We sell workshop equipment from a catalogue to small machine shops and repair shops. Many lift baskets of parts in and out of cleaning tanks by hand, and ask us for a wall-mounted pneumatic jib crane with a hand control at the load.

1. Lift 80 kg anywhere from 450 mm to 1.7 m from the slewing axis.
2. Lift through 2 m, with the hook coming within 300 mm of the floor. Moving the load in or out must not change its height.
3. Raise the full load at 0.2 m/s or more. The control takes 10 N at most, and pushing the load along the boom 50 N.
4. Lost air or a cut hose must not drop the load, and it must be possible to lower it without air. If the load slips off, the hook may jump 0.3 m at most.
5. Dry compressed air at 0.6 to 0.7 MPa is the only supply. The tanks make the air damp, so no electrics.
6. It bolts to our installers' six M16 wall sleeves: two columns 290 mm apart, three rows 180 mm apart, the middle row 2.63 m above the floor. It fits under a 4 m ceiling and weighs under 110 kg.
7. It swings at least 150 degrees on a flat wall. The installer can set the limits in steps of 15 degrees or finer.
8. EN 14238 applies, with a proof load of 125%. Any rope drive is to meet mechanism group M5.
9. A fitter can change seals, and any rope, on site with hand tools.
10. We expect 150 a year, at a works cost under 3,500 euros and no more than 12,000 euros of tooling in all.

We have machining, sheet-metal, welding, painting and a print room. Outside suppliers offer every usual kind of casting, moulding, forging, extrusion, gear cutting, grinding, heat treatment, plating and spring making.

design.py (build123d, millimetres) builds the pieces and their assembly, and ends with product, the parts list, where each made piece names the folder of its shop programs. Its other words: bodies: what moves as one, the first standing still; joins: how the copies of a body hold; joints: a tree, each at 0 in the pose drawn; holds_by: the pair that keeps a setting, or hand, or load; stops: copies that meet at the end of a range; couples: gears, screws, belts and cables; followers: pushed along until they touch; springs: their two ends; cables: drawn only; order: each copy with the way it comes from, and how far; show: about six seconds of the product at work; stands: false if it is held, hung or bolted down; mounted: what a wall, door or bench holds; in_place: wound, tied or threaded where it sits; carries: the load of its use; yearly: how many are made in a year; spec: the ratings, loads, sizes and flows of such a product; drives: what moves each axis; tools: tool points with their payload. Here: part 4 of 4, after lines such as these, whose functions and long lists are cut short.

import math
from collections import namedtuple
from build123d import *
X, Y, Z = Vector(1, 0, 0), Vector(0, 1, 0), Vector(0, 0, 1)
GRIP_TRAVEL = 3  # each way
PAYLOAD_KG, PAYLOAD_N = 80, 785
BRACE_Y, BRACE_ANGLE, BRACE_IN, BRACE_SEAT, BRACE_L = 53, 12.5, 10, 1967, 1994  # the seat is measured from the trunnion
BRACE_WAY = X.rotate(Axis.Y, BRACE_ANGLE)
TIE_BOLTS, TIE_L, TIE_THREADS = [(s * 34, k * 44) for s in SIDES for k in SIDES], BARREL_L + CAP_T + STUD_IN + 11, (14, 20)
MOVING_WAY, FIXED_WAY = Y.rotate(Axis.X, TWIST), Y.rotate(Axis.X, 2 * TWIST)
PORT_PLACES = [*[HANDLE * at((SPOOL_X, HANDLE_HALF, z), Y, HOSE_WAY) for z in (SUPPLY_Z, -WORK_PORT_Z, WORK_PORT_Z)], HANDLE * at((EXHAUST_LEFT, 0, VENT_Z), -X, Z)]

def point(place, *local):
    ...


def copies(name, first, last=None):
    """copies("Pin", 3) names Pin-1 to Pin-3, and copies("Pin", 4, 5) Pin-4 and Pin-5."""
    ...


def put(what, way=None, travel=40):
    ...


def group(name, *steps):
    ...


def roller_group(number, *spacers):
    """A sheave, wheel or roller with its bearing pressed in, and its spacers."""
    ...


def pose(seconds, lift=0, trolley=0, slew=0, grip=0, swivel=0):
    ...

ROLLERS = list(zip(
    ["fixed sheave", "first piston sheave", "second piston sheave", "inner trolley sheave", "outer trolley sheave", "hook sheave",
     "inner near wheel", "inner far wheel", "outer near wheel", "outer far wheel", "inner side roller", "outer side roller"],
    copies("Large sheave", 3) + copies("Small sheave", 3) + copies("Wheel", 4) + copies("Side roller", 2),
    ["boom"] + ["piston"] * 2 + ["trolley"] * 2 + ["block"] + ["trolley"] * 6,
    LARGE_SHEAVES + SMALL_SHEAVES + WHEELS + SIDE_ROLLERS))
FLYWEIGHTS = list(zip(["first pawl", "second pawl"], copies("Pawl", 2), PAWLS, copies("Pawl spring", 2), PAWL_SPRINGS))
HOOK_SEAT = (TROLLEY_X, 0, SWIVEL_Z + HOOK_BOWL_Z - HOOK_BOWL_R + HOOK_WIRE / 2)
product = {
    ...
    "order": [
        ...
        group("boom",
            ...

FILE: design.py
              group("cylinder",
                    put("Root cap-1"), put("Rope seal-1", -X), put("Rope seal-2", -X), put("Rope gland-1", -X),
                    group("rope end", put("Rope terminal-2"), put("Jam nut-2", -X)), put("@rope end", X),
                    put("Sheave fork-1", X), put(copies("Fork screw", 2), X),
                    roller_group(1, "Long spacer-1", "Long spacer-2"), put("@fixed sheave", X, 60), put("Fork pin-1", -FIXED_WAY, 60), put("Clip-1", X.cross(FIXED_WAY)),
                    put(copies("Spacer rod", 2), X), put("Cap O-ring-1", X, 280),
                    group("barrel",
                          put("Piston-1"), put("Piston seal-1", X), {"put": copies("Wear ring", 2), "in_place": "wound"},
                          put("Sheave fork-2", -X), put(copies("Fork screw", 3, 4), -X),
                          roller_group(2, "Short spacer-1", "Short spacer-2"), put("@first piston sheave", -X, 60),
                          roller_group(3, "Short spacer-3", "Short spacer-4"), put("@second piston sheave", -X, 80),
                          put("Fork pin-2", -MOVING_WAY, 60), put("Clip-2", X.cross(MOVING_WAY)), put("Barrel-1", X, 850)),
                    put("@barrel", X, 300),
                    group("tail", put("Tail cap-1"), put("Port plug-1", Z), put("Return fitting-1", -X), put("Cap O-ring-2", -X), put("End cushion-1", -X), put("Flow limiter-1", X)),
                    put("@tail", X), put(copies("Tie bolt", 4), -X, TIE_L), put(copies("Tie nut", 4), -X), put("Lowering valve-1", -X), put("Holding valve-1", -X)),
              put("@cylinder", X, 1500),
              group("manifold", put("Root block-1"), put("Port plug-2", Z), put("Inlet fitting-1", -X), put("Inlet fitting-2", X),
                    put("Return regulator-1", X), put("Check valve-1", X)),
              put("@manifold", -X, 130),
              group("hatch", put("Hatch cover-1"), put(copies("Grommet", 3), Y, 15)), put("@hatch", Y), put(copies("Hatch screw", 8), Y),
              put("Rail-1", -Z), put(copies("Roof screw", 4), -Z, 110),
              group("inner stop", put("Rail stop-1"), put("Buffer-1", X)), put("@inner stop", -X, 130), put(copies("Rail stop screw", 2), -Z, 110),
              put("Slot nut-5", -X, 230), put("Hose clamp-1", Y), put(copies("Slot screw", 9, 10), Y),
              put("Hose carrier-1", X, 1350), put("Hose carrier-2", X, 1300), put(copies("Slot nut", 4), -X, 60),
              put("Far cheek-1", Y), put(copies("Slot screw", 5, 8), Y),
              group("catch",
                    put("Catch sheave-1"), put(["Catch outer ring-1", "Catch inner ring-1"], Y), put("Catch hub-1", Y), put("Drive pin-1", -Y), put("Ratchet-1", -Y),
                    *[step for name, copy, _, spring, seat in FLYWEIGHTS for step in (group(name, put(copy), put(spring, Plane(seat).z_dir, 15)), put("@" + name, -Y))],
                    put(copies("Pawl screw", 2), -Y)),
              group("shoe", put("Catch shoe-1"), put(copies("Deflector pin", 2, 3), -Y, 60)), put("@shoe", -Y),
              put("@catch", -X, 70), put("Deflector pin-1", -Y, 70), put("Short spacer-13", -Y),
              put("Near cheek-1", -Y), put(copies("Slot screw", 4), -Y),
              group("trolley",
                    put("Trolley body-1"), put("Tow arm-1", -X), put(copies("Tow screw", 2), -X),
                    roller_group(4, "Short spacer-5", "Short spacer-6"), put("@inner trolley sheave", Z, 50),
                    roller_group(5, "Short spacer-7", "Short spacer-8"), put("@outer trolley sheave", Z, 50),
                    put(copies("Sheave pin", 2), -Y), put(copies("Clip", 3, 4), Z), put(copies("Keeper pin", 2, 3), -Y),
                    *[step for k, (name, _, _, place) in enumerate(ROLLERS[6:], 7)
                      for step in (roller_group(k, f"Wheel spacer-{k - 6}" if "wheel" in name else f"Short spacer-{k}"), put("@" + name, Plane(place).z_dir))],
                    put(copies("Wheel axle", 2), -Y, 60), put(copies("Clip", 6, 7), Z), put(copies("Roller screw", 2), -Z)),
              put("@trolley", X, 1020),
              group("tip", put("Rope terminal-1"), put("Jam nut-1", X), put("Tip plate-1", X), put("Rope nut-1", X), put("Buffer-2", -X)),
              put("@tip", X, 50), put(copies("Tip screw", 4), X)),
        put("@boom", X, 120), put(copies("Cheek shim", 2), Z, 150),
        put(["Root bolt-1", *copies("Cheek bolt", 2)], -Y), put(["Root bolt-2", *copies("Cheek bolt", 3, 4)], Y),
        put("Trunnion-1", -Y, 160), put("Circlip-1", -Y, 10), put("Circlip-2", Y, 10),
        put(copies("Brace rod", 2), BRACE_WAY, BRACE_L), put(copies("Brace washer", 2), BRACE_WAY), put(copies("Brace nut", 2), BRACE_WAY),
        group("handle",
              put("Hook block-1"), put("Guide pin-1", -Z), roller_group(6, "Short spacer-9", "Short spacer-10"), put("@hook sheave", Z, 80),
              put("Sheave pin-3", -Y), put("Clip-5", Z), put("Keeper pin-1", -Y), put("Hose lug-1", Y), put(copies("Lug screw", 2), Y),
              group("valve",
                    put("Slider-1"), put("Slider bush-1", -Z, 60), put("Slider bush-2", Z),
                    put("Valve block-1", -X), put("Exhaust plate-1", -X), put(copies("Valve screw", 4), -X, 60),
                    put("Sleeve spacer-2", -Z, 110), put("Centring spring-2", -Z, 110), put("Spring seat-2", -Z, 110),
                    group("sleeve", put("Valve sleeve-1"), put(copies("Sleeve O-ring", 2), -Z), put(copies("Sleeve O-ring", 3, 4), Z)), put("@sleeve", -Z, 110),
                    group("spool", put("Spool-1"), put("Upper push pin-1", Z), put("Lower push pin-1", -Z)), put("@spool", -Z, 140),
                    put("Sleeve spacer-1", -Z), put("Spring seat-1", -Z), put("Centring spring-1", -Z), put("Valve cover-1", -Z), put(copies("Cover screw", 2), -Z),
                    put("Pilot elbow-1", Y), put(["Throttle-1", "Lifting elbow-1"], Y), put("Silencer-1", -X), put("Grip stem-1", X), put("Grip-1", X)),
              put("@valve", -Z), put("Load rod-1", -Z, 200), put("Spring pin-2", -Y),
              put("Support spring-1", -Z, 100), put("Rod flange-1", -Z, 70), put("Flange nut-1", -Z, 60), put("Trim screw-1", -Z),
              put(["Swivel nut-1", "Hook-1"], -Z), put("Spring pin-1", -Y)),
        put("@handle", -Z), put(copies("Hose union", 2), -Z),
    ],
    "show": [
        pose(0.3, grip=GRIP_TRAVEL),
        pose(1.4, lift=-550, grip=GRIP_TRAVEL),
        pose(2, lift=-550, trolley=450, slew=-55, swivel=90),
        pose(1.4, trolley=450, slew=-55, swivel=90, grip=-GRIP_TRAVEL),
        pose(1.6, lift=-400, trolley=-300, slew=-25, grip=GRIP_TRAVEL),
        pose(1.3),
    ],
    "stands": False,
    "mounted": ["Wall plate-1", *copies("Anchor bolt", 6)],
    "spec": {
        "grams": 87000,
        "loads": [{"on": "Hook-1", "newtons": PAYLOAD_N, "way": -Z, "at": HOOK_SEAT}, {"in": "Barrel-1", "bar": 7}],
        "flows": [{"of": "air", "bar": 6, "in": point(PORT_PLACES[a], 0, 0, -2), "out": point(PORT_PLACES[b], 0, 0, -2),
                   "open": {"grip": opens * GRIP_TRAVEL}, "shut": {"grip": shuts * GRIP_TRAVEL}}
                  for a, b, opens, shuts in [(0, 2, 1, 0), (0, 1, -1, 0), (2, 3, -1, 1)]],  # supply to lifting line, supply to pilot line, lifting line to exhaust
    },
}
